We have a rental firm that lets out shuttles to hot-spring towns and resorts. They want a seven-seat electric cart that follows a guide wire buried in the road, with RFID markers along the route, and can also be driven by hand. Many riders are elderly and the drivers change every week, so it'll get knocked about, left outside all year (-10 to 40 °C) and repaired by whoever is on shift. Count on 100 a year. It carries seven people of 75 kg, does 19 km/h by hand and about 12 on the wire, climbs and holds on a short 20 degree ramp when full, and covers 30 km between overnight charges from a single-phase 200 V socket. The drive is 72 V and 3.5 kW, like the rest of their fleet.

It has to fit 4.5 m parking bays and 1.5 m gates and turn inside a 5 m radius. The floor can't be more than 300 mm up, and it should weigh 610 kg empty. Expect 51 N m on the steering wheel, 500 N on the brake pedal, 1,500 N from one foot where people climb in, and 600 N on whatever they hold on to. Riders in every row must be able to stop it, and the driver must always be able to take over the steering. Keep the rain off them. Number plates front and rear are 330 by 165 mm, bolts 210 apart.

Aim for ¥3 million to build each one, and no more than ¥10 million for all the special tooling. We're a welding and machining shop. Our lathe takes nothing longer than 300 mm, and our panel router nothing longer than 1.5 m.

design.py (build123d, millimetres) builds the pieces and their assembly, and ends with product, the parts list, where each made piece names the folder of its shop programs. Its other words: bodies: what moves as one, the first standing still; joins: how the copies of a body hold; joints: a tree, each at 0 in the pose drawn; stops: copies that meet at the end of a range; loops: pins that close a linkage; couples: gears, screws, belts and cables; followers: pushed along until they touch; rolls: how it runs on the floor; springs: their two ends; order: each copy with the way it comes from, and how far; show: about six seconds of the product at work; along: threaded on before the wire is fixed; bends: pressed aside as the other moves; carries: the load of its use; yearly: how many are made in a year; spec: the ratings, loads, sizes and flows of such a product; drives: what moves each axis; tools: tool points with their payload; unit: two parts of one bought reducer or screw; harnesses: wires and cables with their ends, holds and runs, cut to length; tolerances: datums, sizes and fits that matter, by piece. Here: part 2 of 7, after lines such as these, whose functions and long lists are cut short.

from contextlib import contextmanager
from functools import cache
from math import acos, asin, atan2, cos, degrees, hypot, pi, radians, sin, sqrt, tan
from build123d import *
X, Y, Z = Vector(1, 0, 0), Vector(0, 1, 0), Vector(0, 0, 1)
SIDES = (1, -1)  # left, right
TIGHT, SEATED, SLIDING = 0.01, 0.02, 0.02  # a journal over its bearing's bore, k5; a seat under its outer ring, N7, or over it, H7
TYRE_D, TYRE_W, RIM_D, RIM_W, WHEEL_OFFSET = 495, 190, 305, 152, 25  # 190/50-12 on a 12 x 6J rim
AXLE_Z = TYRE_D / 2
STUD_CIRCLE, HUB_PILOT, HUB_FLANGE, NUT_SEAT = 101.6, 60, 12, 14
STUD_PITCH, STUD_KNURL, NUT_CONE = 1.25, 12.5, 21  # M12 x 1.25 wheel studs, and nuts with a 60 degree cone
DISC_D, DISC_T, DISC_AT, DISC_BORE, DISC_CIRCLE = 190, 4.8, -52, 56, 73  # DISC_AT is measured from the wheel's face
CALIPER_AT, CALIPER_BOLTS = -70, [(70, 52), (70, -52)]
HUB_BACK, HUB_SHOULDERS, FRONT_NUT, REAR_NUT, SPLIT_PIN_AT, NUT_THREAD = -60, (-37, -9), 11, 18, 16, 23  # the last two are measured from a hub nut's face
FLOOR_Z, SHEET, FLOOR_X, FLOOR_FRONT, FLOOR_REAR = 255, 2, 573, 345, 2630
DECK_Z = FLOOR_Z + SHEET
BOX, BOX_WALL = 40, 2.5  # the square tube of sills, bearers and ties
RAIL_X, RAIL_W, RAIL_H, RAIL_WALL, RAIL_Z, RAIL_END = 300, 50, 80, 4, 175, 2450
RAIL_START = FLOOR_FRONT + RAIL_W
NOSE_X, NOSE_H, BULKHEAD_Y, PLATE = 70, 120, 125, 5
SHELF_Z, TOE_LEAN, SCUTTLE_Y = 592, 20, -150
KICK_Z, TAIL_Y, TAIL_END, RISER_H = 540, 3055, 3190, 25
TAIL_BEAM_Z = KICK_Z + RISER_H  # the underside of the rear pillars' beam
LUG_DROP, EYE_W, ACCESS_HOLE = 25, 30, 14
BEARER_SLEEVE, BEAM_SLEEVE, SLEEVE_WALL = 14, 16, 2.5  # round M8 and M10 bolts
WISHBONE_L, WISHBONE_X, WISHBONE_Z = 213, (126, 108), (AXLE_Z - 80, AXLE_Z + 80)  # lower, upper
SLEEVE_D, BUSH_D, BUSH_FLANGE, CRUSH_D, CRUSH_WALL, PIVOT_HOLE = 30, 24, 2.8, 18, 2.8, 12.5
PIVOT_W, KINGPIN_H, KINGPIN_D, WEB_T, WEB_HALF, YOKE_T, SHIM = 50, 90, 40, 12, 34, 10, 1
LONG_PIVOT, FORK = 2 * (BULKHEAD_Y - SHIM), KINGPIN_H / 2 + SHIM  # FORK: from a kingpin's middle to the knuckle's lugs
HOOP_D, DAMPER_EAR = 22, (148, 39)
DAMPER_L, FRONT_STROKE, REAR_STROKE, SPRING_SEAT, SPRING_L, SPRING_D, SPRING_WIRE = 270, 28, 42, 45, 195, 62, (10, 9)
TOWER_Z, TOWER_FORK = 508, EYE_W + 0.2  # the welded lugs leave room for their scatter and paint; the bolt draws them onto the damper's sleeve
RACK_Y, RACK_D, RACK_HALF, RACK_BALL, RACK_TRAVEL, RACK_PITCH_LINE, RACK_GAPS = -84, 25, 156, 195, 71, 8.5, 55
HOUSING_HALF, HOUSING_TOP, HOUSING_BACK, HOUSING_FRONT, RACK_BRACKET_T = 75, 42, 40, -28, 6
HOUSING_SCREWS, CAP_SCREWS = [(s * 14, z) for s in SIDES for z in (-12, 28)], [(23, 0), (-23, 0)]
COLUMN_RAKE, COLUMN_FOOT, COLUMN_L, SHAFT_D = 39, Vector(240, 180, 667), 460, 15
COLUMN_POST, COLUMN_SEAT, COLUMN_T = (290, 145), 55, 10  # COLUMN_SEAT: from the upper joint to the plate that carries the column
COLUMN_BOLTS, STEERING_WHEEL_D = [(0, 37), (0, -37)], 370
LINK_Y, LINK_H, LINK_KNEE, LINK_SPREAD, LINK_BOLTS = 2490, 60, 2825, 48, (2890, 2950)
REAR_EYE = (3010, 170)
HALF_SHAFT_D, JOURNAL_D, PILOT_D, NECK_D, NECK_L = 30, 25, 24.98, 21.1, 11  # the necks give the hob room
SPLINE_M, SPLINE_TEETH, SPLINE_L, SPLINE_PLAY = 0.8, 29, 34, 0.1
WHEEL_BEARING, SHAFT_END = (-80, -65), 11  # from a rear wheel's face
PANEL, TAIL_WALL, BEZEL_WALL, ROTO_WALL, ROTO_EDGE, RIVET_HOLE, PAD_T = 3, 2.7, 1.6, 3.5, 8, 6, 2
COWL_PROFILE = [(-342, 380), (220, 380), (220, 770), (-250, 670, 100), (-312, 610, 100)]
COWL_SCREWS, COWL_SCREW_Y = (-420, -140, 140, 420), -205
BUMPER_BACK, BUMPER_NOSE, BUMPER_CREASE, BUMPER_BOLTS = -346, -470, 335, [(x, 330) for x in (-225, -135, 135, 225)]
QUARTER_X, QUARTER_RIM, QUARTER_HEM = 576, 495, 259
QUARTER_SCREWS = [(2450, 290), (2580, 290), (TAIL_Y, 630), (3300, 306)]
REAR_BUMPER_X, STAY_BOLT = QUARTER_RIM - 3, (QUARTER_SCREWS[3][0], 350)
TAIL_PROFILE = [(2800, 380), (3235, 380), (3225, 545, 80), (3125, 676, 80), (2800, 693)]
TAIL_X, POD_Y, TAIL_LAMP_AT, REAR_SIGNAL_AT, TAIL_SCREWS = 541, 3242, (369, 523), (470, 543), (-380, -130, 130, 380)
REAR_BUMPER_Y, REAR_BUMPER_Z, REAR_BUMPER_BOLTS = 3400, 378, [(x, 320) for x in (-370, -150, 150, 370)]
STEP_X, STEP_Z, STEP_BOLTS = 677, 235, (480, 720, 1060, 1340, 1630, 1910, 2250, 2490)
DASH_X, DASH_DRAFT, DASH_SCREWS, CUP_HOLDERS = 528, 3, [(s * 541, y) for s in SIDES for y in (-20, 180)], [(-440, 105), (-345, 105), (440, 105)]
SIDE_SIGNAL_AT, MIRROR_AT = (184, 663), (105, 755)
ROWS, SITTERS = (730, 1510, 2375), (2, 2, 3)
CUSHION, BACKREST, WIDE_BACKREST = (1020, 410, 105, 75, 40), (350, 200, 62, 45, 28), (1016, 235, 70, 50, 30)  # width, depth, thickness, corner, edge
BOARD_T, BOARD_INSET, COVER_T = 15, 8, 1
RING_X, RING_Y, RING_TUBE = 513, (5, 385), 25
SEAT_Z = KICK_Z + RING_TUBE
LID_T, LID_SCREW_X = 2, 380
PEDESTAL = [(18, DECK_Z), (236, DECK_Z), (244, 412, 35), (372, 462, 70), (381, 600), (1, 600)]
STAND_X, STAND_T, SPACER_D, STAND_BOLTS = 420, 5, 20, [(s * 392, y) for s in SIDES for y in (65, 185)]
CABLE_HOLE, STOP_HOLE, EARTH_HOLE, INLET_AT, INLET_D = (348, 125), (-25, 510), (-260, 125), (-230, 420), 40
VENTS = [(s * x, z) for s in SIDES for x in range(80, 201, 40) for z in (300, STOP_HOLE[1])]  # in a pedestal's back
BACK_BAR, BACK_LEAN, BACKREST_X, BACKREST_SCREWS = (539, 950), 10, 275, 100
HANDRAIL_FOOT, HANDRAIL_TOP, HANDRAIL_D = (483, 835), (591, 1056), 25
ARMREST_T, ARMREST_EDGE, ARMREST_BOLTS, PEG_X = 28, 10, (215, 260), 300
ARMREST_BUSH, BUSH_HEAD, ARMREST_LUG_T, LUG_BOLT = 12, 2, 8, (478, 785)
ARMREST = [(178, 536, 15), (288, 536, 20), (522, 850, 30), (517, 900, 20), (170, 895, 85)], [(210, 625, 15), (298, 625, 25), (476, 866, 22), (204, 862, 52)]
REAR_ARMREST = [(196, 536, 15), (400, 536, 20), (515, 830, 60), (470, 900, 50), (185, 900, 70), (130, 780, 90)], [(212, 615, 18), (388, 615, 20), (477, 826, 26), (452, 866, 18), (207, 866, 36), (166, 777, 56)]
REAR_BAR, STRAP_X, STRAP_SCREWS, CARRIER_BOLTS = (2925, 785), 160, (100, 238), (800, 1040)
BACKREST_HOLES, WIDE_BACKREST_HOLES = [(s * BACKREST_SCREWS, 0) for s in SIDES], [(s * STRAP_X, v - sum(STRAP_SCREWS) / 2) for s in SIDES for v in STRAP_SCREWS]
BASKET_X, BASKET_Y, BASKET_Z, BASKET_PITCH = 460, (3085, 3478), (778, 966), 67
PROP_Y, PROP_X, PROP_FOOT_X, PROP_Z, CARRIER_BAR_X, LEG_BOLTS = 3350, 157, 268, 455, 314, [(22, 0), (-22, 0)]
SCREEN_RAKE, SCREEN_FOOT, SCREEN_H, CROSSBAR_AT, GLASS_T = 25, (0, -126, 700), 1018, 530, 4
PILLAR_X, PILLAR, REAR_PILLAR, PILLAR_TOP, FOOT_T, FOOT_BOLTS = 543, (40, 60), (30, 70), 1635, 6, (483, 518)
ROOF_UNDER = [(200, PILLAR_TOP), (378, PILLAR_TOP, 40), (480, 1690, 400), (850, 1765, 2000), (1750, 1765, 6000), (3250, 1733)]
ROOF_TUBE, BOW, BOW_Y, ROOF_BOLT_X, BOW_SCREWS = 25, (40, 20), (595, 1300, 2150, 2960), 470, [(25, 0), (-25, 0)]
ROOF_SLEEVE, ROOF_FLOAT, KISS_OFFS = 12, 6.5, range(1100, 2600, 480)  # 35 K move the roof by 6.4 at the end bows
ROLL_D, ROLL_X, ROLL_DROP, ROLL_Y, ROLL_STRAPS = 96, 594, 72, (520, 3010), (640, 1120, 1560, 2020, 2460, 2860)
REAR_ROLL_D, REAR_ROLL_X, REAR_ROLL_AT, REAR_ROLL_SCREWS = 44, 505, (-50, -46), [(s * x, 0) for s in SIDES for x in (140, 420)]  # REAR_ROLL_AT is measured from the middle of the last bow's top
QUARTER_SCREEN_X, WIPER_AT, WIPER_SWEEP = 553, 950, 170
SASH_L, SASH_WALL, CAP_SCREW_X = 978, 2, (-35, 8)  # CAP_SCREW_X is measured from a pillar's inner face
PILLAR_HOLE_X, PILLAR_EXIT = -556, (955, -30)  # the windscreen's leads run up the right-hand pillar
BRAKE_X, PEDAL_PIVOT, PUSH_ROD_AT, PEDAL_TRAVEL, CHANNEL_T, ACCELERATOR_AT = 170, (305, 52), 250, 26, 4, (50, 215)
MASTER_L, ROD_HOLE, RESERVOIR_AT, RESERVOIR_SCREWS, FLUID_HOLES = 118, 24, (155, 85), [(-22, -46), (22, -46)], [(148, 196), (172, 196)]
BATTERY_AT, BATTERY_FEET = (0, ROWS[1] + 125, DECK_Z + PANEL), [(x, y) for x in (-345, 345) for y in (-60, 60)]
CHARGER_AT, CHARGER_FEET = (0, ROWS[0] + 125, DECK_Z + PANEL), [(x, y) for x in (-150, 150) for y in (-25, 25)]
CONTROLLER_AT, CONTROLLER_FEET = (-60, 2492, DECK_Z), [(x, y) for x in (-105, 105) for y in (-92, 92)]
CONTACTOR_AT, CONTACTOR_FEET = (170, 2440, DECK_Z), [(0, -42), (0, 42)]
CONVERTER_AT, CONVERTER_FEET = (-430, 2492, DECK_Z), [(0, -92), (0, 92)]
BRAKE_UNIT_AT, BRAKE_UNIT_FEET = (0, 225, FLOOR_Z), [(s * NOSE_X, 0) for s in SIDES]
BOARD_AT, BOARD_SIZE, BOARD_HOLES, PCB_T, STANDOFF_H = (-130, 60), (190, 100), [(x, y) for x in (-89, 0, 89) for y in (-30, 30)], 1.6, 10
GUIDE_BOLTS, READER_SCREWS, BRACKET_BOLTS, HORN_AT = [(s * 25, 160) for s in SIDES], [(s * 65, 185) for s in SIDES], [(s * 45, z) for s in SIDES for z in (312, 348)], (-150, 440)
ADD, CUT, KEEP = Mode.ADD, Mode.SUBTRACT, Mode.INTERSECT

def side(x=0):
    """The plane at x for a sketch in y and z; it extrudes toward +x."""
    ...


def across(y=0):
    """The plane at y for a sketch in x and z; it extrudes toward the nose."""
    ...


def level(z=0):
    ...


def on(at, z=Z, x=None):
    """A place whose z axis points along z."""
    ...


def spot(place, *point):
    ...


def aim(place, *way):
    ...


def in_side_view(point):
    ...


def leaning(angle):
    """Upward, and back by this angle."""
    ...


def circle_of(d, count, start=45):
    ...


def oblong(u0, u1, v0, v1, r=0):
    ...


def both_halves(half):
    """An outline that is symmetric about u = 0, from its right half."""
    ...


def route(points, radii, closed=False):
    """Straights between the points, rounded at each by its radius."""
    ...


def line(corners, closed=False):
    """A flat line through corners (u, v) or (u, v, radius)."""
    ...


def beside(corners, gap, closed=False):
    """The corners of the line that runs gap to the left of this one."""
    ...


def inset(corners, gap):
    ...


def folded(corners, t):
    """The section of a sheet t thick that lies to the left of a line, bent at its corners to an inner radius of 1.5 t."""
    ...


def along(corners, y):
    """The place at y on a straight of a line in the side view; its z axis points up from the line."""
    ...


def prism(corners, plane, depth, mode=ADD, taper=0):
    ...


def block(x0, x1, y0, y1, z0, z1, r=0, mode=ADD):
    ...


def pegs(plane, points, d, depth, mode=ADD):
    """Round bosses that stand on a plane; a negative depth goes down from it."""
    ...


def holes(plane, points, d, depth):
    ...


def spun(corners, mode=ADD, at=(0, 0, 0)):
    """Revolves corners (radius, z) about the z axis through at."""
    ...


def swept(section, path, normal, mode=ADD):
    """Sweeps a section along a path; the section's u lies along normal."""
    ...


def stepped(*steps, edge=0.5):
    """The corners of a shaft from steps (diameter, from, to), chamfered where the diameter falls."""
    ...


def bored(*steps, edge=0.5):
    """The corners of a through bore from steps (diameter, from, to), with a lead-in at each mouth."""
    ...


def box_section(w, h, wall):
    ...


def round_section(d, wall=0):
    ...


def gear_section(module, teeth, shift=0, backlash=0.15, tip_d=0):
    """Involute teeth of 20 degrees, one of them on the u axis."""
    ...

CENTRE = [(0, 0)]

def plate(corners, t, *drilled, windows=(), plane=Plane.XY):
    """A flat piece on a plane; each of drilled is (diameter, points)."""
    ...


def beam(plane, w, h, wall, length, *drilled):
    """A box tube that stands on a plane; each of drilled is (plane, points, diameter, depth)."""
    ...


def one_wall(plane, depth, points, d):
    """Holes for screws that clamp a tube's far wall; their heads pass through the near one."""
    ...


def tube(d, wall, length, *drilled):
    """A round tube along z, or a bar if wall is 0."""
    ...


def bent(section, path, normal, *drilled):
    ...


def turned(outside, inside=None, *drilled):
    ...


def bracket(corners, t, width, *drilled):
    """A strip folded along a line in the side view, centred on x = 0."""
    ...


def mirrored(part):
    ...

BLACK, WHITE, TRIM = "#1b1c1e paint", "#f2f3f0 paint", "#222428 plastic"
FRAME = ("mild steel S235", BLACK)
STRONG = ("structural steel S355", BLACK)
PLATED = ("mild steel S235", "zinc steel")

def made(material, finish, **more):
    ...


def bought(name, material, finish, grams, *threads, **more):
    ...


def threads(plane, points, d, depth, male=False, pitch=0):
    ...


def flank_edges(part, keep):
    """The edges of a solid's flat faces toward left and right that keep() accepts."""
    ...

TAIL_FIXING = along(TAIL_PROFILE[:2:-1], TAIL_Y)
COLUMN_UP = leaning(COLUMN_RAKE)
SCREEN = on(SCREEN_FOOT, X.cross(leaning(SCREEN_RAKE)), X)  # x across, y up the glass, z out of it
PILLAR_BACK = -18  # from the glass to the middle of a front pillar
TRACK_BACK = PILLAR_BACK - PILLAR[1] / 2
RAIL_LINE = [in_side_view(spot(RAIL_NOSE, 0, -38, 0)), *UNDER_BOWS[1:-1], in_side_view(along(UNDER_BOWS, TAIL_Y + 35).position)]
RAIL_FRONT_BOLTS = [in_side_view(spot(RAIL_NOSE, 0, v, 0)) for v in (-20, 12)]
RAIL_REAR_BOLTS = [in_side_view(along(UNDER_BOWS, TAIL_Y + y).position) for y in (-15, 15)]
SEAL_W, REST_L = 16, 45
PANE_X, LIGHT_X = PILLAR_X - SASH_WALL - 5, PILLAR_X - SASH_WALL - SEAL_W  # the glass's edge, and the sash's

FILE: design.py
@bought("toughened glass pane 1072 x 478 x 4 with wiper hole", "glass", "clear", 5120)
def make_upper_pane():
    return plate(oblong(-PANE_X, PANE_X, CROSSBAR_AT + 4, SCREEN_H - 6, 3), GLASS_T, (16, [(0, WIPER_AT)]), plane=level(-GLASS_T / 2))


def channel(length, groove):
    """A glazing channel along x, open toward +y; it seals by the bond, not by squeeze."""
    with BuildPart() as p:
        prism(oblong(0, SEAL_W, -6, 6, 1), side(-length / 2), length)
        prism(oblong(3, SEAL_W, -groove / 2, groove / 2), side(-length / 2), length, CUT)
    return p.part


@made("rubber EPDM", "black rubber")
def make_side_seal():
    return channel(SCREEN_H, GLASS_T)


@made("rubber EPDM", "black rubber")
def make_top_seal():
    return channel(2 * LIGHT_X, GLASS_T)


@made("rubber EPDM", "black rubber")
def make_scuttle_seal():
    """Holds the lower pane; its lip sheds rain onto the cowl."""
    with BuildPart() as p:
        add(make_top_seal())
        prism([(0, 5), (4, 5), (-23, 58), (-26, 57)], side(-LIGHT_X), 2 * LIGHT_X)
    return p.part


@made("PVC", TRIM)
def make_crossbar():
    start, length = side(-LIGHT_X), 2 * LIGHT_X
    with BuildPart() as p:
        prism(oblong(-17, 17, -8, 8, 4), start, length)
        for s in SIDES:
            prism(oblong(s * 4, s * 20, -GLASS_T / 2, GLASS_T / 2), start, length, CUT)
        holes(level(-8), both_halves([(PILLAR_X + CAP_SCREW_X[0], 0)]), 3.8, 16)
    return p.part


@made("ASA", TRIM)
def make_left_crossbar_cap():
    """Ties the crossbar to the pillar's face."""
    face = PILLAR_BACK + PILLAR[1] / 2
    with BuildPart() as p:
        prism([(-50, -17, 4), (19, -17, 4), (19, 42, 10), (-50, 42, 10)], level(8), 14, taper=12)
        block(-0.5, 20, -20, 45, 8, face, mode=CUT)
        holes(level(8), [(x, 0) for x in CAP_SCREW_X], 5.5, 14)
        holes(level(face + 5), [(x, 0) for x in CAP_SCREW_X], 10.5, 10)
    return p.part


@made("ASA", TRIM)
def make_right_crossbar_cap():
    return mirrored(make_left_crossbar_cap())


@made("aluminium 5052-H32", "aluminium")
def make_screen_clip():
    return plate(oblong(-45, 45, 5, 15, 3), 5)


@made(*FRAME)
def make_roof_rail():
    return bent(box_section(ROOF_TUBE, ROOF_TUBE, 2), side() * line(RAIL_LINE), X, (side(-20), RAIL_FRONT_BOLTS + RAIL_REAR_BOLTS, 9, 40))


@made(*FRAME)
def make_roof_bow():
    return beam(side(-PILLAR_X), *BOW, 2, 2 * PILLAR_X, (level(-BOW[1] / 2), [(s * ROOF_BOLT_X, 0) for s in SIDES], ROOF_SLEEVE + 2 * ROOF_FLOAT, BOW[1]), (level(-15), BOW_SCREWS, 3.8, 15), (across(-BOW[0] / 2), REAR_ROLL_SCREWS, 3.8, -2))


INSERT_FLANGE, ROOF_GRIP = 1, BOW[1] + 0.5


@made(*PLATED)
def make_roof_sleeve():
    """The screw clamps this and not the bow, so that the roof can grow and shrink on its frame."""
    return tube(ROOF_SLEEVE, SLEEVE_WALL, ROOF_GRIP - INSERT_FLANGE)


@made(*PLATED)
def make_roof_washer():
    return tube(40, (40 - 6.6) / 2, 3)


@bought("soft rubber bush 12 x 25 x 19, 40 Shore A", "rubber EPDM", "black rubber", 8)
def make_roof_bush():
    """Centres the roof on the two middle bows."""
    return tube(ROOF_SLEEVE + 2 * ROOF_FLOAT + 0.4, ROOF_FLOAT + 0.4, BOW[1] - INSERT_FLANGE)


@bought("roll-up rain curtain, clear PVC and tarpaulin, 2490 x 1350, rolled", "PVC", "#c9ccd0 plastic", 6500)
def make_curtain():
    hang = beside(ROOF_UNDER[2:], -ROLL_DROP)
    ends = [in_side_view(along(hang, y).position) for y in ROLL_Y]
    with BuildPart() as p:
        swept(round_section(ROLL_D, 30), side() * line([ends[0], *hang[1:-1], ends[1]]), X)
    return p.part


@bought("roll-up rear rain curtain, clear PVC, 1250 x 1100, with header strip, weighted hem, roll ties, and side flaps that fold in and tie round the pillars, rolled", "PVC", "#c9ccd0 plastic", 1100)
def make_rear_curtain():
    """Its strip is screwed to the front of the last bow; the roll hangs below the screws, ahead of the high stop lamp."""
    front, (y, z), start = -BOW[0] / 2, REAR_ROLL_AT, side(-REAR_ROLL_X)
    top = z + REAR_ROLL_D / 2
    with BuildPart() as p:
        prism([(front, -18), (front, -3), (front - 2, -3), (front - 2, -16), (y, top - 3), (y, top - 5)], start, 2 * REAR_ROLL_X)
        pegs(start, [REAR_ROLL_AT], REAR_ROLL_D, 2 * REAR_ROLL_X)
        holes(across(front), shifted(REAR_ROLL_SCREWS, (0, -BOW[1] / 2)), 5.5, 2)
    return p.part


@bought("webbing strap 25 mm with buckle", "fabric", "black fabric", 25)
def make_curtain_strap():
    """Goes round the roll and the roof rail; x is measured from the roll's middle, z from the roof's underside."""
    r, inner, low = ROLL_D / 2, PILLAR_X - ROOF_TUBE - ROLL_X, -BOW[1] - ROOF_TUBE
    loop = [(inner, -BOW[1], 3), (inner, low, 3), (-38, -ROLL_DROP - r, r - 4), (r, -ROLL_DROP - r, r - 1), (r, -BOW[1], r - 1)]
    with BuildPart() as p:
        prism(inset(loop, -1.5), across(12.5), 25)
        block(r + 1, r + 8, -15, 15, -ROLL_DROP - 20, -ROLL_DROP + 20, 2)
        prism(loop, across(12.5), 25, CUT)
    return p.part


# The fixed front part of each curtain: a clear film in a black binding, over a white skirt.
TRACK_FROM, TRACK_TO = 15, 1035
QUARTER_SCREEN = [in_side_view(spot(SCREEN, 0, TRACK_FROM, TRACK_BACK - 4)), (60, 684, 100), (225, 604, 40), (385, 715, 60), (398, 1250, 600), (470, 1490, 400), (590, 1590), (505, 1590), (500, 1645), in_side_view(spot(SCREEN, 0, TRACK_TO, TRACK_BACK - 4))]
MIRROR_SLIT = [(*in_side_view(spot(on((0, *MIRROR_AT), aim(SCREEN), X), 0, up, out)), r) for up, out, r in oblong(-130, 14, -10, 10, 9)]
SKIRT = [(232, 600), (319, 360), (352, 360), (356, DECK_Z + 4), (378, DECK_Z + 4), (385, 360), (385, 728), (350, 690, 100), (232, 618)]


@made("PVC", TRIM)
def make_curtain_track():
    return channel(TRACK_TO - TRACK_FROM, 2)


@made("PET", "clear")
def make_quarter_window():
    return plate(QUARTER_SCREEN, 1, windows=[MIRROR_SLIT], plane=side(-0.5))


@made("fabric", "black fabric")
def make_window_binding():
    light = inset(QUARTER_SCREEN[:5] + [(470, 1490, 200), (505, 1530), *QUARTER_SCREEN[-2:]], 18)
    return plate(QUARTER_SCREEN, 1, windows=[light, MIRROR_SLIT], plane=side(-0.5))


@made("fabric", "#e8e8e4 plastic")
def make_curtain_skirt():
    return plate(SKIRT, 1, plane=side(-0.5))


# ---------------------------------------------------------------- seats


@cache
def pedestal_form(wall):
    with BuildPart() as p:
        prism(inset(PEDESTAL, wall), side(-600), 1200)
        prism(both_halves([(448 - wall, 200), (495 - wall, 580)]), across(500), 600, KEEP)
        fillet(flank_edges(p.part, lambda c: DECK_Z + 10 < c.Z < 579), 50 - wall)
        fillet(p.faces().sort_by(Axis.Z)[0].edges(), 9 - wall)
    return p.part


def shifted(points, at):
    return [(x + at[0], y + at[1]) for x, y in points]


FRONT_SLOPE = Vector(0, *PEDESTAL[-1]) - Vector(0, *PEDESTAL[0])
INLET = on(Vector(INLET_AT[0], *PEDESTAL[0]) + FRONT_SLOPE * ((INLET_AT[1] - DECK_Z) / FRONT_SLOPE.Z), X.cross(FRONT_SLOPE), X)
SPACERS = STAND_BOLTS + shifted(BATTERY_FEET, (BATTERY_AT[0], BATTERY_AT[1] - ROWS[1]))


@made("ABS", TRIM)
def make_pedestal():
    with BuildPart() as p:
        add(pedestal_form(0))
        add(pedestal_form(PANEL), mode=CUT)
        split(bisect_by=level(KICK_Z - 2), keep=Keep.BOTTOM)
        holes(level(DECK_Z), SPACERS, SPACER_D + 1, PANEL)
        holes(level(DECK_Z), shifted(CHARGER_FEET, (CHARGER_AT[0], CHARGER_AT[1] - ROWS[0])), 6.6, PANEL)
        holes(level(DECK_Z), both_halves([CABLE_HOLE]), 50, PANEL)
        holes(level(DECK_Z), [EARTH_HOLE], 25, PANEL)
        holes(across(390), [STOP_HOLE, *VENTS], 25, 170)
        holes(Plane(INLET), CENTRE, INLET_D + 0.5, -PANEL)
    return p.part


@made(*PLATED)
def make_floor_spacer():
    """Lies in the pedestal's floor, so that the bolts of seats and battery clamp steel on steel."""
    return tube(SPACER_D, (SPACER_D - 9) / 2, PANEL)


@made(*STRONG)
def make_left_seat_stand():
    foot = DECK_Z + PANEL
    with BuildPart() as p:
        prism(folded([(STAND_X - 44, foot), (STAND_X, foot), (STAND_X, KICK_Z)], STAND_T), across(400), 400)
        prism([(45, foot), (205, foot), (205, 430, 30), (368, 522), (368, KICK_Z), (18, KICK_Z), (45, 400)], side(300), 200, KEEP)
        holes(level(foot), STAND_BOLTS[:2], 9, STAND_T)
    return p.part


@made(*STRONG)
def make_right_seat_stand():
    return mirrored(make_left_seat_stand())


def hoop_line(x, y0, y1, r):
    """A ring of one length of stock; its ends meet in the middle of the front."""
    return [(0.25, y0), (x, y0, r), (x, y1, r), (-x, y1, r), (-x, y0, r), (-0.25, y0)]


RING_Z = KICK_Z + RING_TUBE / 2
RING_PATH = level(RING_Z) * line(hoop_line(RING_X - RING_TUBE / 2, RING_Y[0] + RING_TUBE / 2, RING_Y[1] - RING_TUBE / 2, 75))
LID_SCREWS = [(s * LID_SCREW_X, y + t * RING_TUBE / 2) for s in SIDES for t, y in zip(SIDES, RING_Y)]
SEAT_PEGS = [(s * PEG_X, RING_Y[1] - RING_TUBE / 2) for s in SIDES]
BACK = on((0, *BACK_BAR), X.cross(leaning(BACK_LEAN)), X)  # x across, y up the backrest, z forward
REAR_BACK = on((0, *REAR_BAR), X.cross(leaning(BACK_LEAN)), X)
HANDRAIL_X = RING_X - HANDRAIL_D / 2
HANDRAIL_UP = (Vector(0, *HANDRAIL_TOP) - Vector(0, *HANDRAIL_FOOT)).normalized()
HANDRAIL_PATH = route([(HANDRAIL_X, *HANDRAIL_FOOT), (HANDRAIL_X, *HANDRAIL_TOP), (-HANDRAIL_X, *HANDRAIL_TOP), (-HANDRAIL_X, *HANDRAIL_FOOT)], (0, 55, 55, 0))
HANDRAIL_BOLT = in_side_view(Vector(0, *HANDRAIL_FOOT) + HANDRAIL_UP * 30)
POST_D, POST_WALL, POST_TOP = 32, 4, spot(BACK, 0, -20, 0)
POST_Z, POST_FOOT_T = RING_Z - 6.5, 8  # the post starts below the ring's middle, clear of the cushion
POST_PATH = route([(0, RING_Y[1] + POST_FOOT_T, POST_Z), POST_TOP - leaning(BACK_LEAN) * ((POST_TOP.Z - POST_Z) / cos(radians(BACK_LEAN))), POST_TOP], (0, 2 * POST_D, 0))


@made(*STRONG)
def make_seat_ring():
    return bent(box_section(RING_TUBE, RING_TUBE, 2), RING_PATH, Z, (side(-600), [(y, RING_Z) for y in ARMREST_BOLTS], BEARER_SLEEVE, 1200), (level(SEAT_Z), SEAT_PEGS, 10.5, -2), (level(SEAT_Z), LID_SCREWS, 3.8, -2))


@made(*FRAME)
def make_ring_sleeve():
    return tube(BEARER_SLEEVE, SLEEVE_WALL, RING_TUBE)


@made(*STRONG)
def make_seat_tie():
    """Crosses the ring over a stand, which is welded to it all along."""
    return beam(across(RING_Y[1] - RING_TUBE), RING_TUBE, RING_TUBE, 2, RING_Y[1] - RING_Y[0] - 2 * RING_TUBE)


@made("ABS", TRIM)
def make_bay_lid():
    """Screwed down under a cushion: nothing live is reached without a tool"""
    return plate(oblong(1 - RING_X, RING_X - 1, *RING_Y, 87), LID_T, (6.6, LID_SCREWS), (13, SEAT_PEGS))


@made(*STRONG)
def make_post_foot():
    """Carries the post's load to the top and bottom walls of the ring."""
    return plate(oblong(-45, 45, POST_Z - POST_D / 2 - 4, SEAT_Z, 4), POST_FOOT_T, plane=across(RING_Y[1] + POST_FOOT_T))


@made("structural steel S355", "#b9b7b0 paint")
def make_seat_post():
    return bent(round_section(POST_D, POST_WALL), POST_PATH, X)


@made("mild steel S235", "#b9b7b0 paint")
def make_handrail():
    return bent(round_section(HANDRAIL_D, 2), HANDRAIL_PATH, X, (side(-600), [HANDRAIL_BOLT], 9, 1200))


@bought("padded rail grip, wrap-round, 25 bore x 880", "foam", "#6b4226 plastic", 180)
def make_rail_grip():
    return tube(38, (38 - HANDRAIL_D) / 2, 880)


@made(*FRAME)
def make_back_bar():
    reach = HANDRAIL_X - 8
    legs = Plane(BACK.inverse() * on((0, *HANDRAIL_FOOT), HANDRAIL_UP, X))
    return beam(side(-reach), 40, 25, 2, 2 * reach, (legs, [(s * HANDRAIL_X, 0) for s in SIDES], HANDRAIL_D, 200), *one_wall(level(-12.5), 25, [(s * BACKREST_X + t * BACKREST_SCREWS, 0) for s in SIDES for t in SIDES], 6.6), (across(25), [(s * 26, 0) for s in SIDES], 6.6, 50))


@cache
def pad_form(size, wall):
    w, d, h, corner, edge = size
    with BuildPart() as p:
        prism(inset(oblong(-w / 2, w / 2, -d / 2, d / 2, corner), wall), level(-15), h + 15 - wall, taper=2)
        fillet(p.faces().sort_by(Axis.Z)[-1].edges(), edge - wall)
    return p.part


def board_outline(size):
    w, d, _, corner, _ = size
    return inset(oblong(-w / 2, w / 2, -d / 2, d / 2, corner), BOARD_INSET)


def foam(size):
    with BuildPart() as p:
        add(pad_form(size, COVER_T))
        split(bisect_by=level())
        prism(inset(board_outline(size), -0.6), level(), BOARD_T, CUT, taper=2)
    return p.part


def cover(size):
    with BuildPart() as p:
        add(pad_form(size, 0))
        add(pad_form(size, COVER_T), mode=CUT)
        split(bisect_by=level())
    return p.part


@made("plywood", BLACK)
def make_cushion_board():
    return plate(board_outline(CUSHION), BOARD_T, (10, shifted(SEAT_PEGS, (0, -CUSHION[1] / 2))), (12, shifted(LID_SCREWS, (0, -CUSHION[1] / 2))))


@made("foam", "#e6dca8 plastic")
def make_cushion_foam():
    return foam(CUSHION)


@made("leather", "#b9773f plastic")
def make_cushion_cover():
    return cover(CUSHION)


@made("plywood", "#d9d4c8 paint")
def make_backrest_board():
    return plate(board_outline(BACKREST), BOARD_T, (9, BACKREST_HOLES))


@made("foam", "#e6dca8 plastic")
def make_backrest_foam():
    return foam(BACKREST)


@made("leather", "#d9d4c8 plastic")
def make_backrest_cover():
    return cover(BACKREST)


@made("plywood", "#d9d4c8 paint")
def make_wide_backrest_board():
    return plate(board_outline(WIDE_BACKREST), BOARD_T, (9, WIDE_BACKREST_HOLES))


@made("foam", "#e6dca8 plastic")
def make_wide_backrest_foam():
    return foam(WIDE_BACKREST)


@made("leather", "#d9d4c8 plastic")
def make_wide_backrest_cover():
    return cover(WIDE_BACKREST)


def armrest(shape, top_bolt):
    start = side(-ARMREST_T / 2)
    with BuildPart() as p:
        prism(shape[0], start, ARMREST_T)
        prism(shape[1], start, ARMREST_T, CUT)
        fillet(flank_edges(p.part, lambda c: True), ARMREST_EDGE)
        holes(start, [(y, RING_Z) for y in ARMREST_BOLTS] + [top_bolt], ARMREST_BUSH, ARMREST_T)
    return p.part


@made("PP", TRIM)
def make_armrest():
    return armrest(ARMREST, HANDRAIL_BOLT)


@made("PP", TRIM)
def make_rear_armrest():
    return armrest(REAR_ARMREST, LUG_BOLT)


@made("mild steel S235", "blackened steel")
def make_armrest_bush():
    """Takes its bolt's clamp off the plastic, and spreads a sitter's push under its flange."""
    return turned(stepped((ARMREST_BUSH - 0.1, -ARMREST_T, 0), (22, 0, BUSH_HEAD), edge=0.3), None, (level(BUSH_HEAD), CENTRE, 8.5, -BUSH_HEAD - ARMREST_T))


@made(*STRONG)
def make_armrest_lug():
    """Reaches forward from the backrest's bar to the rear armrest's top bolt."""
    y, z = ROWS[2] + LUG_BOLT[0], LUG_BOLT[1]
    low, high = (in_side_view(spot(REAR_BACK, 0, v, 12.5)) for v in (-20, 20))
    return plate([(y - 16, z - 16, 14), low, high, (y - 16, z + 16, 14)], ARMREST_LUG_T, (9, [(y, z)]), plane=side(-ARMREST_LUG_T / 2))


# ---------------------------------------------------------------- luggage carrier, which also holds the rear backrest

CARRIER_T = 4
CARRIER_X = PILLAR_X - CARRIER_T
BASKET_BED = BASKET_Z[0] - 5 - 12.5  # the middle of the tubes that the basket stands on
BASKET_RING = line(hoop_line(BASKET_X, *BASKET_Y, 45))
BASKET_RIB = side() * line([(BASKET_Y[0] + 8, BASKET_Z[1] + 3), (BASKET_Y[0] + 8, BASKET_Z[0] - 2, 9), (BASKET_Y[1] - 8, BASKET_Z[0] - 2, 9), (BASKET_Y[1] - 8, BASKET_Z[1] + 3)])
BASKET_RUNNER = across() * line([(BASKET_X - 8, BASKET_Z[1] + 3), (BASKET_X - 8, BASKET_Z[0] + 4, 9), (8 - BASKET_X, BASKET_Z[0] + 4, 9), (8 - BASKET_X, BASKET_Z[1] + 3)])


def stay_path(s):
    return route([(s * BASKET_X, 3420, BASKET_Z[1] + 10), (s * BASKET_X, 3370, BASKET_Z[1] + 10), (s * (CARRIER_X - 5), 3125, 1068), (s * (CARRIER_X - 5), 3070, 1068)], (0, 20, 20, 0))


@made(*FRAME)
def make_carrier_cheek():
    return plate([(2900, 755, 10), (3150, 740, 10), (3150, 785, 10), (3100, 820, 30), (3100, 1082, 10), (2985, 1082, 20), (3005, 850, 40), (2900, 815, 10)], CARRIER_T, (9, [(TAIL_Y, z) for z in CARRIER_BOLTS]), plane=side(-CARRIER_T / 2))


@made(*FRAME)
def make_carrier_tube():
    return beam(side(-CARRIER_X), 25, 25, 2, 2 * CARRIER_X)


@made(*STRONG)
def make_backrest_bar():
    return beam(side(-CARRIER_X), 40, 25, 3, 2 * CARRIER_X)


@made(*STRONG)
def make_backrest_strap():
    return plate(oblong(-20, 20, -16, STRAP_SCREWS[1] + 20, 5), 8, (6.6, [(0, v) for v in STRAP_SCREWS]))


@made(*FRAME)
def make_basket_ring():
    return bent(round_section(10), BASKET_RING, Z)


@made(*FRAME)
def make_basket_rib():
    return bent(round_section(6), BASKET_RIB, X)


@made(*FRAME)
def make_basket_runner():
    return bent(round_section(6), BASKET_RUNNER, Y)


@made(*FRAME)
def make_left_basket_stay():
    return bent(round_section(10), stay_path(1), X)


@made(*FRAME)
def make_right_basket_stay():
    return mirrored(make_left_basket_stay())


PROP = ("mild steel S235", "#8d8583 paint")


@made(*PROP)
def make_carrier_bar():
    return beam(side(-CARRIER_BAR_X), 25, 25, 2, 2 * CARRIER_BAR_X)


@made(*PROP)
def make_carrier_sill():
    return beam(side(-CARRIER_BAR_X), 25, 25, 2, 2 * CARRIER_BAR_X, (across(15), both_halves(shifted(LEG_BOLTS, (PROP_FOOT_X, 0))), 6.6, 30))


@made(*PROP)
def make_leg_plate():
    return plate(both_halves([(12, -34), (34, -12, 4), (34, 11, 4)]), SHEET, (6.6, LEG_BOLTS))


@made(*PROP)
def make_post_gusset():
    return plate([(0, 0), (26, 0), (26, 2), (2, 22), (0, 22)], SHEET, plane=across(SHEET / 2))


@made(*PROP)
def make_carrier_post():
    return beam(level(), 25, 25, 2, BASKET_BED - PROP_Z - 25)


@made(*PROP)
def make_carrier_leg():
    return beam(level(), 25, 25, 2, PROP_Z - 12.5 - REAR_BUMPER_Z - CARRIER_T)


@made(*PROP)
def make_carrier_foot():
    return plate(oblong(-42, 42, -18, 18, 5), CARRIER_T, (6.6, [(-30, 0), (30, 0)]))


# ---------------------------------------------------------------- ladder frame

TOE_UP = leaning(-TOE_LEAN)
TOE = on((0, FLOOR_FRONT + SHEET, DECK_Z), TOE_UP.cross(X), -X)  # the toe board's inner face: x to the right, y up it, z into the cabin
TOE_TOP = FLOOR_FRONT + SHEET - (SHELF_Z - DECK_Z) * tan(radians(TOE_LEAN))
RACK = on((0, RACK_Y, AXLE_Z), COLUMN_UP, X)  # z along the pinions, y from the rack toward them
FRONT_EYE = Vector(WISHBONE_X[0] + DAMPER_EAR[0], 0, WISHBONE_Z[0] + DAMPER_EAR[1])
TOWER_EYE = Vector(FRONT_EYE.X - sqrt(DAMPER_L**2 - (TOWER_Z - BOX / 2 - LUG_DROP - FRONT_EYE.Z) ** 2), 0, TOWER_Z - BOX / 2 - LUG_DROP)
RAIL_EYE = (REAR_EYE[0] + sqrt(DAMPER_L**2 - (KICK_Z - RAIL_H - LUG_DROP - REAR_EYE[1]) ** 2), KICK_Z - RAIL_H - LUG_DROP)
FLOOR_GROMMETS = [(s * CABLE_HOLE[0], y + CABLE_HOLE[1]) for s in SIDES for y in ROWS[:2]] + [(410, 2465), (-238, 2425)]
SHELF_GROMMETS = [(-165, 168), (-90, 172), (-150, -45)]
ARMATURE_HOLES, WALL_HOLES = [(-22, 338), (30, 338)], {"Encoder": (-120, 490), "Field": (-70, 490), "Parking brake": (70, 490), "Main": (-254, 500)}  # in the bay's wall
SHAFT_HOLE = oblong(125, 235, 78, 175, 20)  # in the shelf; the steering shaft passes it with its joints
MEMBER_HOLES = LINE_HOLE, MAIN_HOLE = both_halves([(245, 195)])  # through the front member
CLIP_SCREW, CLIP_RISE, PIPE_Z = 11.5, 4, 190
RAIL_SCREWS = [(y, PIPE_Z - CLIP_SCREW) for y in range(520, 2300, 290)]  # the brake pipe's clips, and last its union
MASTER_BOLTS = [(-BRAKE_X + s * 28, PUSH_ROD_AT) for s in SIDES]
ACCELERATOR_BOLTS = [(-ACCELERATOR_AT[0] + s * 32, ACCELERATOR_AT[1]) for s in SIDES]


@made(*STRONG)
def make_main_rail():
    return beam(across(), RAIL_W, RAIL_H, RAIL_WALL, RAIL_END - RAIL_START, (side(-RAIL_W / 2), shifted(RAIL_SCREWS, (-RAIL_END, -RAIL_Z)), 5, RAIL_WALL))


@made(*FRAME)
def make_front_member():
    drilled = (READER_SCREWS, 9, 3), (MEMBER_HOLES, 32, RAIL_W)
    return beam(side(-FLOOR_X), RAIL_W, NOSE_H, 3, 2 * FLOOR_X, *((across(RAIL_W / 2), shifted(points, (0, NOSE_H / 2 - FLOOR_Z)), d, depth) for points, d, depth in drilled))


@made(*STRONG)
def make_sill():
    return beam(across(), BOX, BOX, BOX_WALL, FLOOR_REAR - RAIL_START, (side(-BOX / 2), [(y - FLOOR_REAR, 0) for y in STEP_BOLTS], BEARER_SLEEVE, BOX))


@made(*STRONG)
def make_floor_bearer():
    return beam(side(BOX - FLOOR_X), BOX, BOX, 2, 2 * (FLOOR_X - BOX), (level(-25), [(x, 0) for x, _ in STAND_BOLTS[::2] + BATTERY_FEET[::2]], BEARER_SLEEVE, 50))


@made(*FRAME)
def make_bearer_sleeve():
    return tube(BEARER_SLEEVE, SLEEVE_WALL, BOX)


@made(*FRAME)
def make_beam_sleeve():
    return tube(BEAM_SLEEVE, SLEEVE_WALL, BOX)


@made(*FRAME)
def make_rail_cap():
    return plate(inset(oblong(-RAIL_W / 2, RAIL_W / 2, -RAIL_H / 2, RAIL_H / 2, 6.5), RAIL_WALL + 0.15), 3, plane=across())


@made(*FRAME)
def make_member_cap():
    return plate(inset(oblong(-RAIL_W / 2, RAIL_W / 2, -NOSE_H / 2, NOSE_H / 2, 5), 3.15), 3, plane=side(-1.5))


@made(*FRAME)
def make_nose_rail():
    return beam(across(), RAIL_W, NOSE_H, 3, FLOOR_FRONT - BULKHEAD_Y - PLATE, (level(NOSE_H / 2), [(0, BRAKE_UNIT_AT[1] - FLOOR_FRONT)], 9, -3))


@made(*FRAME)
def make_nose_tie():
    return beam(across(BULKHEAD_Y), BOX, BOX, BOX_WALL, 2 * BULKHEAD_Y)


@made(*STRONG)
def make_bulkhead():
    shape = both_halves([(152, FLOOR_Z - NOSE_H, 12), (152, 350, 40), (244, 478, 10), (244, TOWER_Z + 24, 6), (120, TOWER_Z + 24, 15), (110, SHELF_Z - SHEET)])
    pivots = both_halves(list(zip(WISHBONE_X, WISHBONE_Z)))
    return plate(shape, PLATE, (PIVOT_HOLE, pivots + [HORN_AT]), (11, BRACKET_BOLTS), (6, GUIDE_BOLTS), windows=[oblong(-95, 95, 385, 500, 25)], plane=across(PLATE / 2))


@made(*STRONG)
def make_pillar_beam():
    return beam(side(-FLOOR_X + 1), BOX, BOX, 2, 2 * FLOOR_X - 2, (level(-25), [(s * x, 0) for s in SIDES for x in FOOT_BOLTS], BEAM_SLEEVE, 50), (level(-25), [(PILLAR_HOLE_X, 0)], 16, 50))


@made(*STRONG)
def make_kick_post():
    return beam(level(), RAIL_W, RAIL_H, RAIL_WALL, KICK_Z - RAIL_Z - RAIL_H / 2)


@made(*STRONG)
def make_rear_rail():
    return beam(across(), RAIL_W, RAIL_H, RAIL_WALL, TAIL_END - RAIL_END)


@made(*STRONG)
def make_beam_riser():
    """Stands on a rear rail, and holds the rear pillars' beam clear of the tyres when the axle rolls"""
    return beam(level(), BOX, BOX, BOX_WALL, RISER_H)


@made(*STRONG)
def make_bumper_hanger():
    return beam(level(-240), BOX, BOX, BOX_WALL, 240)


@made(*FRAME)
def make_bumper_bar():
    return plate(oblong(-400, 400, 303, 343, 5), PLATE, (6.6, REAR_BUMPER_BOLTS), plane=across())


@made(*STRONG)
def make_damper_lug():
    return plate([(-18, LUG_DROP), (-18, -19, 17), (18, -19, 17), (18, LUG_DROP)], PLATE, (PIVOT_HOLE, CENTRE), plane=across(PLATE / 2))


PIVOT_MEMBER = (60, 40)


@made(*STRONG)
def make_pivot_member():
    return beam(side(RAIL_W / 2 - RAIL_X), *PIVOT_MEMBER, 3, 2 * RAIL_X - RAIL_W)


@made(*STRONG)
def make_link_lug():
    """Lies on the top and the back of the pivot member."""
    back, (width, height) = RAIL_END - LINK_Y, PIVOT_MEMBER
    return plate([(back - width + 5, 0), (back, 0), (back, 4 - height), (20, -20, 18), (20, 20, 18), (back, 28, 20), (back - width + 5, 10, 4)], PLATE, (PIVOT_HOLE, CENTRE), plane=side(-PLATE / 2))


@made(*FRAME)
def make_floor():
    posts = [oblong(s * RAIL_X - 26, s * RAIL_X + 26, RAIL_END - RAIL_H - 1, RAIL_END + 1, 4) for s in SIDES]
    large = [hole for y in ROWS[:2] for hole in shifted(STAND_BOLTS, (0, y))] + shifted(BATTERY_FEET, BATTERY_AT)
    small = shifted(CHARGER_FEET, CHARGER_AT) + shifted(CONTROLLER_FEET, CONTROLLER_AT) + shifted(CONTACTOR_FEET, CONTACTOR_AT) + shifted(CONVERTER_FEET, CONVERTER_AT)
    return plate(oblong(-FLOOR_X, FLOOR_X, FLOOR_FRONT, FLOOR_REAR, 3), SHEET, (9, large), (6.6, small), (6, shifted([EARTH_HOLE], (0, ROWS[0]))), (42, FLOOR_GROMMETS), windows=posts)


@made(*FRAME)
def make_toe_board():
    """The sloping toe board and the shelf over the front wheels, from one sheet."""
    shelf = level(SHELF_Z - SHEET)
    with BuildPart() as p:
        prism(folded([in_side_view(spot(TOE, 0, 0.75, 0)), (TOE_TOP, SHELF_Z), (SCUTTLE_Y - 45, SHELF_Z)], SHEET), side(3 - FLOOR_X), 2 * FLOOR_X - 6)
        prism(SHAFT_HOLE, shelf, SHEET, CUT)
        for s in SIDES:
            prism(oblong(s * 340, s * 480, -220, SCUTTLE_Y - 20, 8), shelf, SHEET, CUT)  # behind the lamps
        holes(shelf, [(s * x, SCUTTLE_Y) for s in SIDES for x in FOOT_BOLTS], 11, SHEET)
        holes(shelf, [(PILLAR_HOLE_X, SCUTTLE_Y), SHELF_GROMMETS[1], *FLUID_HOLES], 16, SHEET)
        holes(shelf, shifted(COLUMN_BOLTS, COLUMN_POST), 11, SHEET)
        holes(shelf, DASH_SCREWS + shifted(RESERVOIR_SCREWS, RESERVOIR_AT), 3.8, SHEET)
        holes(shelf, SHELF_GROMMETS[::2], 32, SHEET)
        holes(shelf, shifted(BOARD_HOLES, BOARD_AT), 4.2, SHEET)
        holes(Plane(TOE), [(-BRAKE_X, PUSH_ROD_AT)], ROD_HOLE, -SHEET)
        holes(Plane(TOE), [(-ACCELERATOR_AT[0], ACCELERATOR_AT[1])], 30, -SHEET)
        holes(Plane(TOE), MASTER_BOLTS + ACCELERATOR_BOLTS, 6.6, -SHEET)
    return p.part


@made(*FRAME)
def make_arch_gusset():
    return plate([(FLOOR_FRONT, 185), (FLOOR_FRONT, DECK_Z), (FLOOR_FRONT + 22, DECK_Z), (TOE_TOP + 10, SHELF_Z, 10), (90, SHELF_Z), (90, 578), (185, 560, 90), (300, 300, 300), (305, 185, 10)], 3, plane=side(-1.5))


@made(*FRAME)
def make_heel_board():
    return plate(oblong(2 - QUARTER_RIM, QUARTER_RIM - 2, DECK_Z, SEAT_Z - 3, 3), 1.5, plane=across())


@made(*FRAME)
def make_bay_wall():
    """Shuts the electrics under the rear seat off from the wheels and the axle."""
    notch = [(RAIL_X + s * (RAIL_W / 2 + 0.5), z) for s in SIDES for z in (SEAT_Z - 1, KICK_Z - RAIL_H)[::s]]
    inside, under = RING_X - RING_TUBE - 36, KICK_Z - 5
    return plate(both_halves([(FLOOR_X - 2, DECK_Z), (FLOOR_X - 2, under), (inside, under), (inside, SEAT_Z - 1), *notch]), SHEET, (42, ARMATURE_HOLES), (32, WALL_HOLES.values()), plane=across())


@made(*FRAME)
def make_cowl_bracket():
    under = beside(COWL_PROFILE[3:1:-1], -PANEL)
    front, back = (in_side_view(along(under, COWL_SCREW_Y + d).position) for d in (-12, 20))
    return bracket([(back[0] + 28, SHELF_Z + SHEET), (back[0], SHELF_Z + SHEET), back, front], SHEET, 24, (Plane(along(COWL_PROFILE[3:1:-1], COWL_SCREW_Y)), CENTRE, 3.8, -8))


@made(*FRAME)
def make_tail_bearer():
    under = beside(TAIL_PROFILE[:2:-1], -TAIL_WALL)
    front, back = (in_side_view(along(under, TAIL_Y + d).position) for d in (-14, 16))
    return bracket([(front[0], TAIL_BEAM_Z + BOX), (back[0], TAIL_BEAM_Z + BOX), back, front], SHEET, 800, (Plane(TAIL_FIXING), [(x, 0) for x in TAIL_SCREWS], 3.8, -8))


@made(*FRAME)
def make_panel_bracket():
    return bracket([(-30, 0), (0, 0), (0, 48)], SHEET, 30, (across(), [(0, QUARTER_SCREWS[0][1] - DECK_Z)], 3.8, SHEET))


@made(*FRAME)
def make_panel_stay():
    """Holds the tail of a quarter panel off the bumper."""
    reach = QUARTER_X - PANEL - SHEET - REAR_BUMPER_X
    return bracket([(0, 362), (0, 330), (reach, 330), (reach, 294)], SHEET, 30, (across(SHEET), [(0, STAY_BOLT[1])], 6.6, SHEET), (across(reach), [(0, QUARTER_SCREWS[3][1])], 3.8, -SHEET))


@made(*STRONG)
def make_rack_bracket():
    top, foot = spot(RACK, 0, HOUSING_BACK, HOUSING_TOP), FLOOR_Z - NOSE_H + BOX + RACK_BRACKET_T
    knee = top.Y - (top.Z - foot) * tan(radians(COLUMN_RAKE))
    return bracket([(top.Y, top.Z), (knee, foot), (4 - BULKHEAD_Y, foot)], RACK_BRACKET_T, 170, (Plane(RACK * across(HOUSING_BACK).location), HOUSING_SCREWS, 9, -RACK_BRACKET_T))

@made(*STRONG)
def make_bumper_bracket():
    back = -BULKHEAD_Y - PLATE
    with BuildPart() as p:
        prism(folded([(22, back - PLATE), (90, back - PLATE), (90, BUMPER_BACK), (250, BUMPER_BACK)], PLATE), level(295), 70)
        holes(across(BUMPER_BACK), BUMPER_BOLTS, 6.6, -PLATE)
        holes(across(back), BRACKET_BOLTS, 11, PLATE)
    return p.part


# ---------------------------------------------------------------- wheels and brakes; z points outward from the wheel's mounting face


@bought("tyre 190/50-12, four-ply, tubeless", "rubber", "black rubber", 6000)
def make_tyre():
    r, seat, half, bead = TYRE_D / 2, RIM_D / 2 - 0.75, TYRE_W / 2, RIM_W / 2
    outer = [(seat, bead), (seat + 14, bead), (seat + 22, half - 3, 12), (r - 40, half + 0.5, 80), (r - 3, half - 6, 26), (r, 30, 300)]
    inner = [(r - 16, half - 14, 24), (seat + 30, half - 10, 20), (seat + 14, bead - 12), (seat, bead - 12)]
    with BuildPart() as p:
        spun(outer + [(c[0], -c[1], *c[2:]) for c in outer[::-1] + inner[::-1]] + inner, at=(0, 0, -WHEEL_OFFSET))
        for z in (-51, -17, 17, 51):
            spun(oblong(r - 7, r + 1, z - 3, z + 3), CUT, (0, 0, -WHEEL_OFFSET))
        with Locations(*[(0, 0, s * (half - 16) - WHEEL_OFFSET) for s in SIDES]), PolarLocations(r - 3, 36):
            Box(16, 5, 36, mode=CUT)
    return p.part


WHEEL = "cast aluminium wheel 12 x 6J, 4 x 101.6 with 60 degree nut seats, offset 25, with centre cap"
STUDS = circle_of(STUD_CIRCLE, 4, 0)


def nut_cone(tip_d):
    """A wheel nut's cone, from the floor of its recess in the wheel down to this diameter."""
    tip = (tip_d - NUT_CONE) / 2 / tan(radians(30))
    return [(0, tip), (tip_d / 2, tip), (NUT_CONE / 2, 0), (0, 0)]


@bought(WHEEL, "aluminium A356", "#d5d7da paint", 4300)
def make_wheel():
    seat, out, back = RIM_D / 2, RIM_W / 2 - WHEEL_OFFSET, -RIM_W / 2 - WHEEL_OFFSET
    rim = [(seat, out), (seat + 13, out), (seat + 13, out + 11, 4), (seat + 4, out + 11, 2), (seat + 2, out + 4), (seat - 6, out + 3), (seat - 6, 28), (134, 18), (134, -22), (seat - 5, -34), (seat - 5, back - 8), (seat + 13, back - 8), (seat + 13, back), (seat, back), (seat, -32), (139, -20), (139, 16), (seat, 26)]
    window = [(74, -17, 14), (131, -57, 7), (146, 0, 130), (131, 57, 7), (74, 17, 14)]
    with BuildPart() as p:
        spun([(HUB_PILOT / 2, 0), (68, 0), (80, 20), (148, 32), (148, 48), (100, 50, 150), (66, 42, 20), (42, 34), (HUB_PILOT / 2, 36)])
        for k in range(5):
            prism(window, Plane.XY.rotated((0, 0, 72 * k + 18)), 60, CUT)
            prism(oblong(86, 137, -5, 5, 4.5), Plane.XY.rotated((0, 0, 72 * k + 54)), 60, CUT)
        spun(rim)
        holes(level(), STUDS, 13.5, NUT_SEAT)
        holes(level(NUT_SEAT), STUDS, 29, 40)
        for at in STUDS:
            spun(nut_cone(13), CUT, (*at, NUT_SEAT))
    return p.part


@bought("wheel centre cap 60 mm, push-in", "ABS", "#55585e plastic", 25)
def make_centre_cap():
    r = HUB_PILOT / 2
    return turned([(r - 2, 22), (r, 22), (r, 46, 5), (0, 49), (0, 46), (r - 2, 43, 3)])


@bought("wheel stud M12 x 1.25, class 10.9, knurled, with D head", "alloy steel", "zinc steel", 42, threads(level(2), CENTRE, 12, 26, male=True, pitch=STUD_PITCH))
def make_wheel_stud():
    """Pressed in from behind the hub's flange; the flat of its head lies toward the hub's barrel."""
    with BuildPart() as p:
        spun(stepped((19, -HUB_FLANGE - 4, -HUB_FLANGE), (STUD_KNURL + 0.08, -HUB_FLANGE, -2), (12, -2, 28), edge=0.2))
        block(-10, -6.6, -10, 10, -HUB_FLANGE - 4, -HUB_FLANGE, mode=CUT)
    return p.part


@bought("capped wheel nut M12 x 1.25, 60 degree cone, 19 across flats", "steel", "chrome", 45, threads(level(-5), CENTRE, 12, 23, pitch=STUD_PITCH))
def make_wheel_nut():
    with BuildPart() as p:
        spun(nut_cone(15))
        hexagon(19, 0, 15)
        spun([(0, 0), (9, 0), (9, 24, 8), (0, 24)])
        holes(level(-6), CENTRE, 12, 24)
    return p.part


def hub(steps, bore):
    with BuildPart() as p:
        spun(stepped(*steps, (88, DISC_AT + DISC_T, -HUB_FLANGE), (128, -HUB_FLANGE, 0), (HUB_PILOT - 0.1, 0, 12)))
        spun(bored(*bore), CUT)
        holes(level(), STUDS, STUD_KNURL, -HUB_FLANGE)
        holes(level(DISC_AT + DISC_T), circle_of(DISC_CIRCLE, 4), 8, 16)
    return p.part


@made("steel C45", "zinc steel")
def make_front_hub():
    inner, outer = HUB_SHOULDERS  # of the seats for two 32005 bearings, back to back
    return hub([(DISC_BORE - 0.1, HUB_BACK, DISC_AT + DISC_T)], [(47 - SEATED, HUB_BACK, inner), (42, inner, outer), (47 - SEATED, outer, 12)])


TAPER_BEARING, TAPER_W = "taper roller bearing 32005 X, 25 x 47 x 15, 32 kN static", 15


@bought(TAPER_BEARING, "bearing steel", "steel", 38)
def make_bearing_cup():
    return turned([(18.7, 0), (23.5, 0), (23.5, 11.5), (22, 11.5)])


@bought(TAPER_BEARING, "bearing steel", "steel", 76)
def make_bearing_cone():
    return turned([(12.5, 0), (16, 0), (18.94, 1), (21.95, 11.5), (18, TAPER_W), (12.5, TAPER_W)])


@bought("hub grease cap 47 mm, pressed steel", "steel", "zinc steel", 40)
def make_grease_cap():
    return turned([(22.5, 7), (23.5, 7), (23.5, 39, 6), (0, 39), (0, 38), (22.5, 38, 5)])


def spline_hole(z, length):
    extrude(Pos(Z=z) * gear_section(SPLINE_M, SPLINE_TEETH, SPLINE_PLAY), length, dir=Z, mode=CUT)


@made("steel C45", "zinc steel")
def make_rear_hub():
    nose, splined = WHEEL_BEARING[1], SHAFT_END - SPLINE_L
    with BuildPart() as p:
        add(hub([(33, nose, DISC_AT), (DISC_BORE - 0.1, DISC_AT, DISC_AT + DISC_T)], [(JOURNAL_D, nose, splined), (SPLINE_M * (SPLINE_TEETH - 2), splined, 12)]))
        spline_hole(splined, 50)
    return p.part


@made("stainless steel 420", "stainless steel")
def make_brake_disc():
    with BuildPart() as p:
        pegs(level(), CENTRE, DISC_D, DISC_T)
        holes(level(), CENTRE, DISC_BORE + 0.3, DISC_T)
        holes(level(), circle_of(DISC_CIRCLE, 4), 8.5, DISC_T)
        holes(level(), circle_of(108, 8, 22.5), 18, DISC_T)
    return p.part


@bought("hydraulic disc brake caliper with pads, 40 mm piston, M10 x 1 port", "aluminium", "#6f7276 paint", 1300, threads(level(CALIPER_AT + 6), CALIPER_BOLTS, 8, 11))
def make_caliper():
    with BuildPart() as p:
        block(62, 112, -36, 36, CALIPER_AT - 6, DISC_AT + 28, 10)
        pegs(level(CALIPER_AT - 6), [(84, 0)], 44, -10)
        block(60, 82, -62, 62, CALIPER_AT + 6, DISC_AT - 1, 9)
        holes(level(DISC_AT - 0.3), CENTRE, DISC_D + 4, DISC_T + 0.6)
        holes(level(CALIPER_AT + 6), CALIPER_BOLTS, 8, 11)
    return p.part


def caliper_bracket(bore):
    r = bore / 2 + 12
    half = [(-r, r, r - 2), (30, r + 4, 10), (58, 64, 10), (83, 64, 10), (83, 39, 3), (57, 39, 6)]
    return plate(half + [(u, -v, radius) for u, v, radius in half[::-1]], 6, (bore, CENTRE), (8.5, CALIPER_BOLTS), plane=level(CALIPER_AT))


@made(*STRONG)
def make_front_caliper_bracket():
    """Its bore leaves room for the weld round the spindle."""
    return caliper_bracket(50)


@made(*STRONG)
def make_rear_caliper_bracket():
    return caliper_bracket(64.4)


# ---------------------------------------------------------------- front suspension


def sleeve(width):
    return tube(SLEEVE_D, (SLEEVE_D - BUSH_D) / 2, width - 6)


@made(*FRAME)
def make_long_sleeve():
    return sleeve(LONG_PIVOT)


@made(*FRAME)
def make_short_sleeve():
    return sleeve(PIVOT_W)


@made(*PLATED)
def make_long_crush_tube():
    return tube(CRUSH_D, CRUSH_WALL, LONG_PIVOT)


@made(*PLATED)
def make_short_crush_tube():
    return tube(CRUSH_D, CRUSH_WALL, PIVOT_W)


@made("stainless steel 304", "stainless steel")
def make_pivot_shim():
    """Fills a welded fork at each end of its pivot; picked from 0.5 to 1.5 thick to suit."""
    return tube(32, (32 - PIVOT_HOLE) / 2, SHIM)


@made("steel C45", "steel")
def make_kingpin():
    return turned(stepped((CRUSH_D, 0, KINGPIN_H)), None, (level(), CENTRE, PIVOT_HOLE, KINGPIN_H))
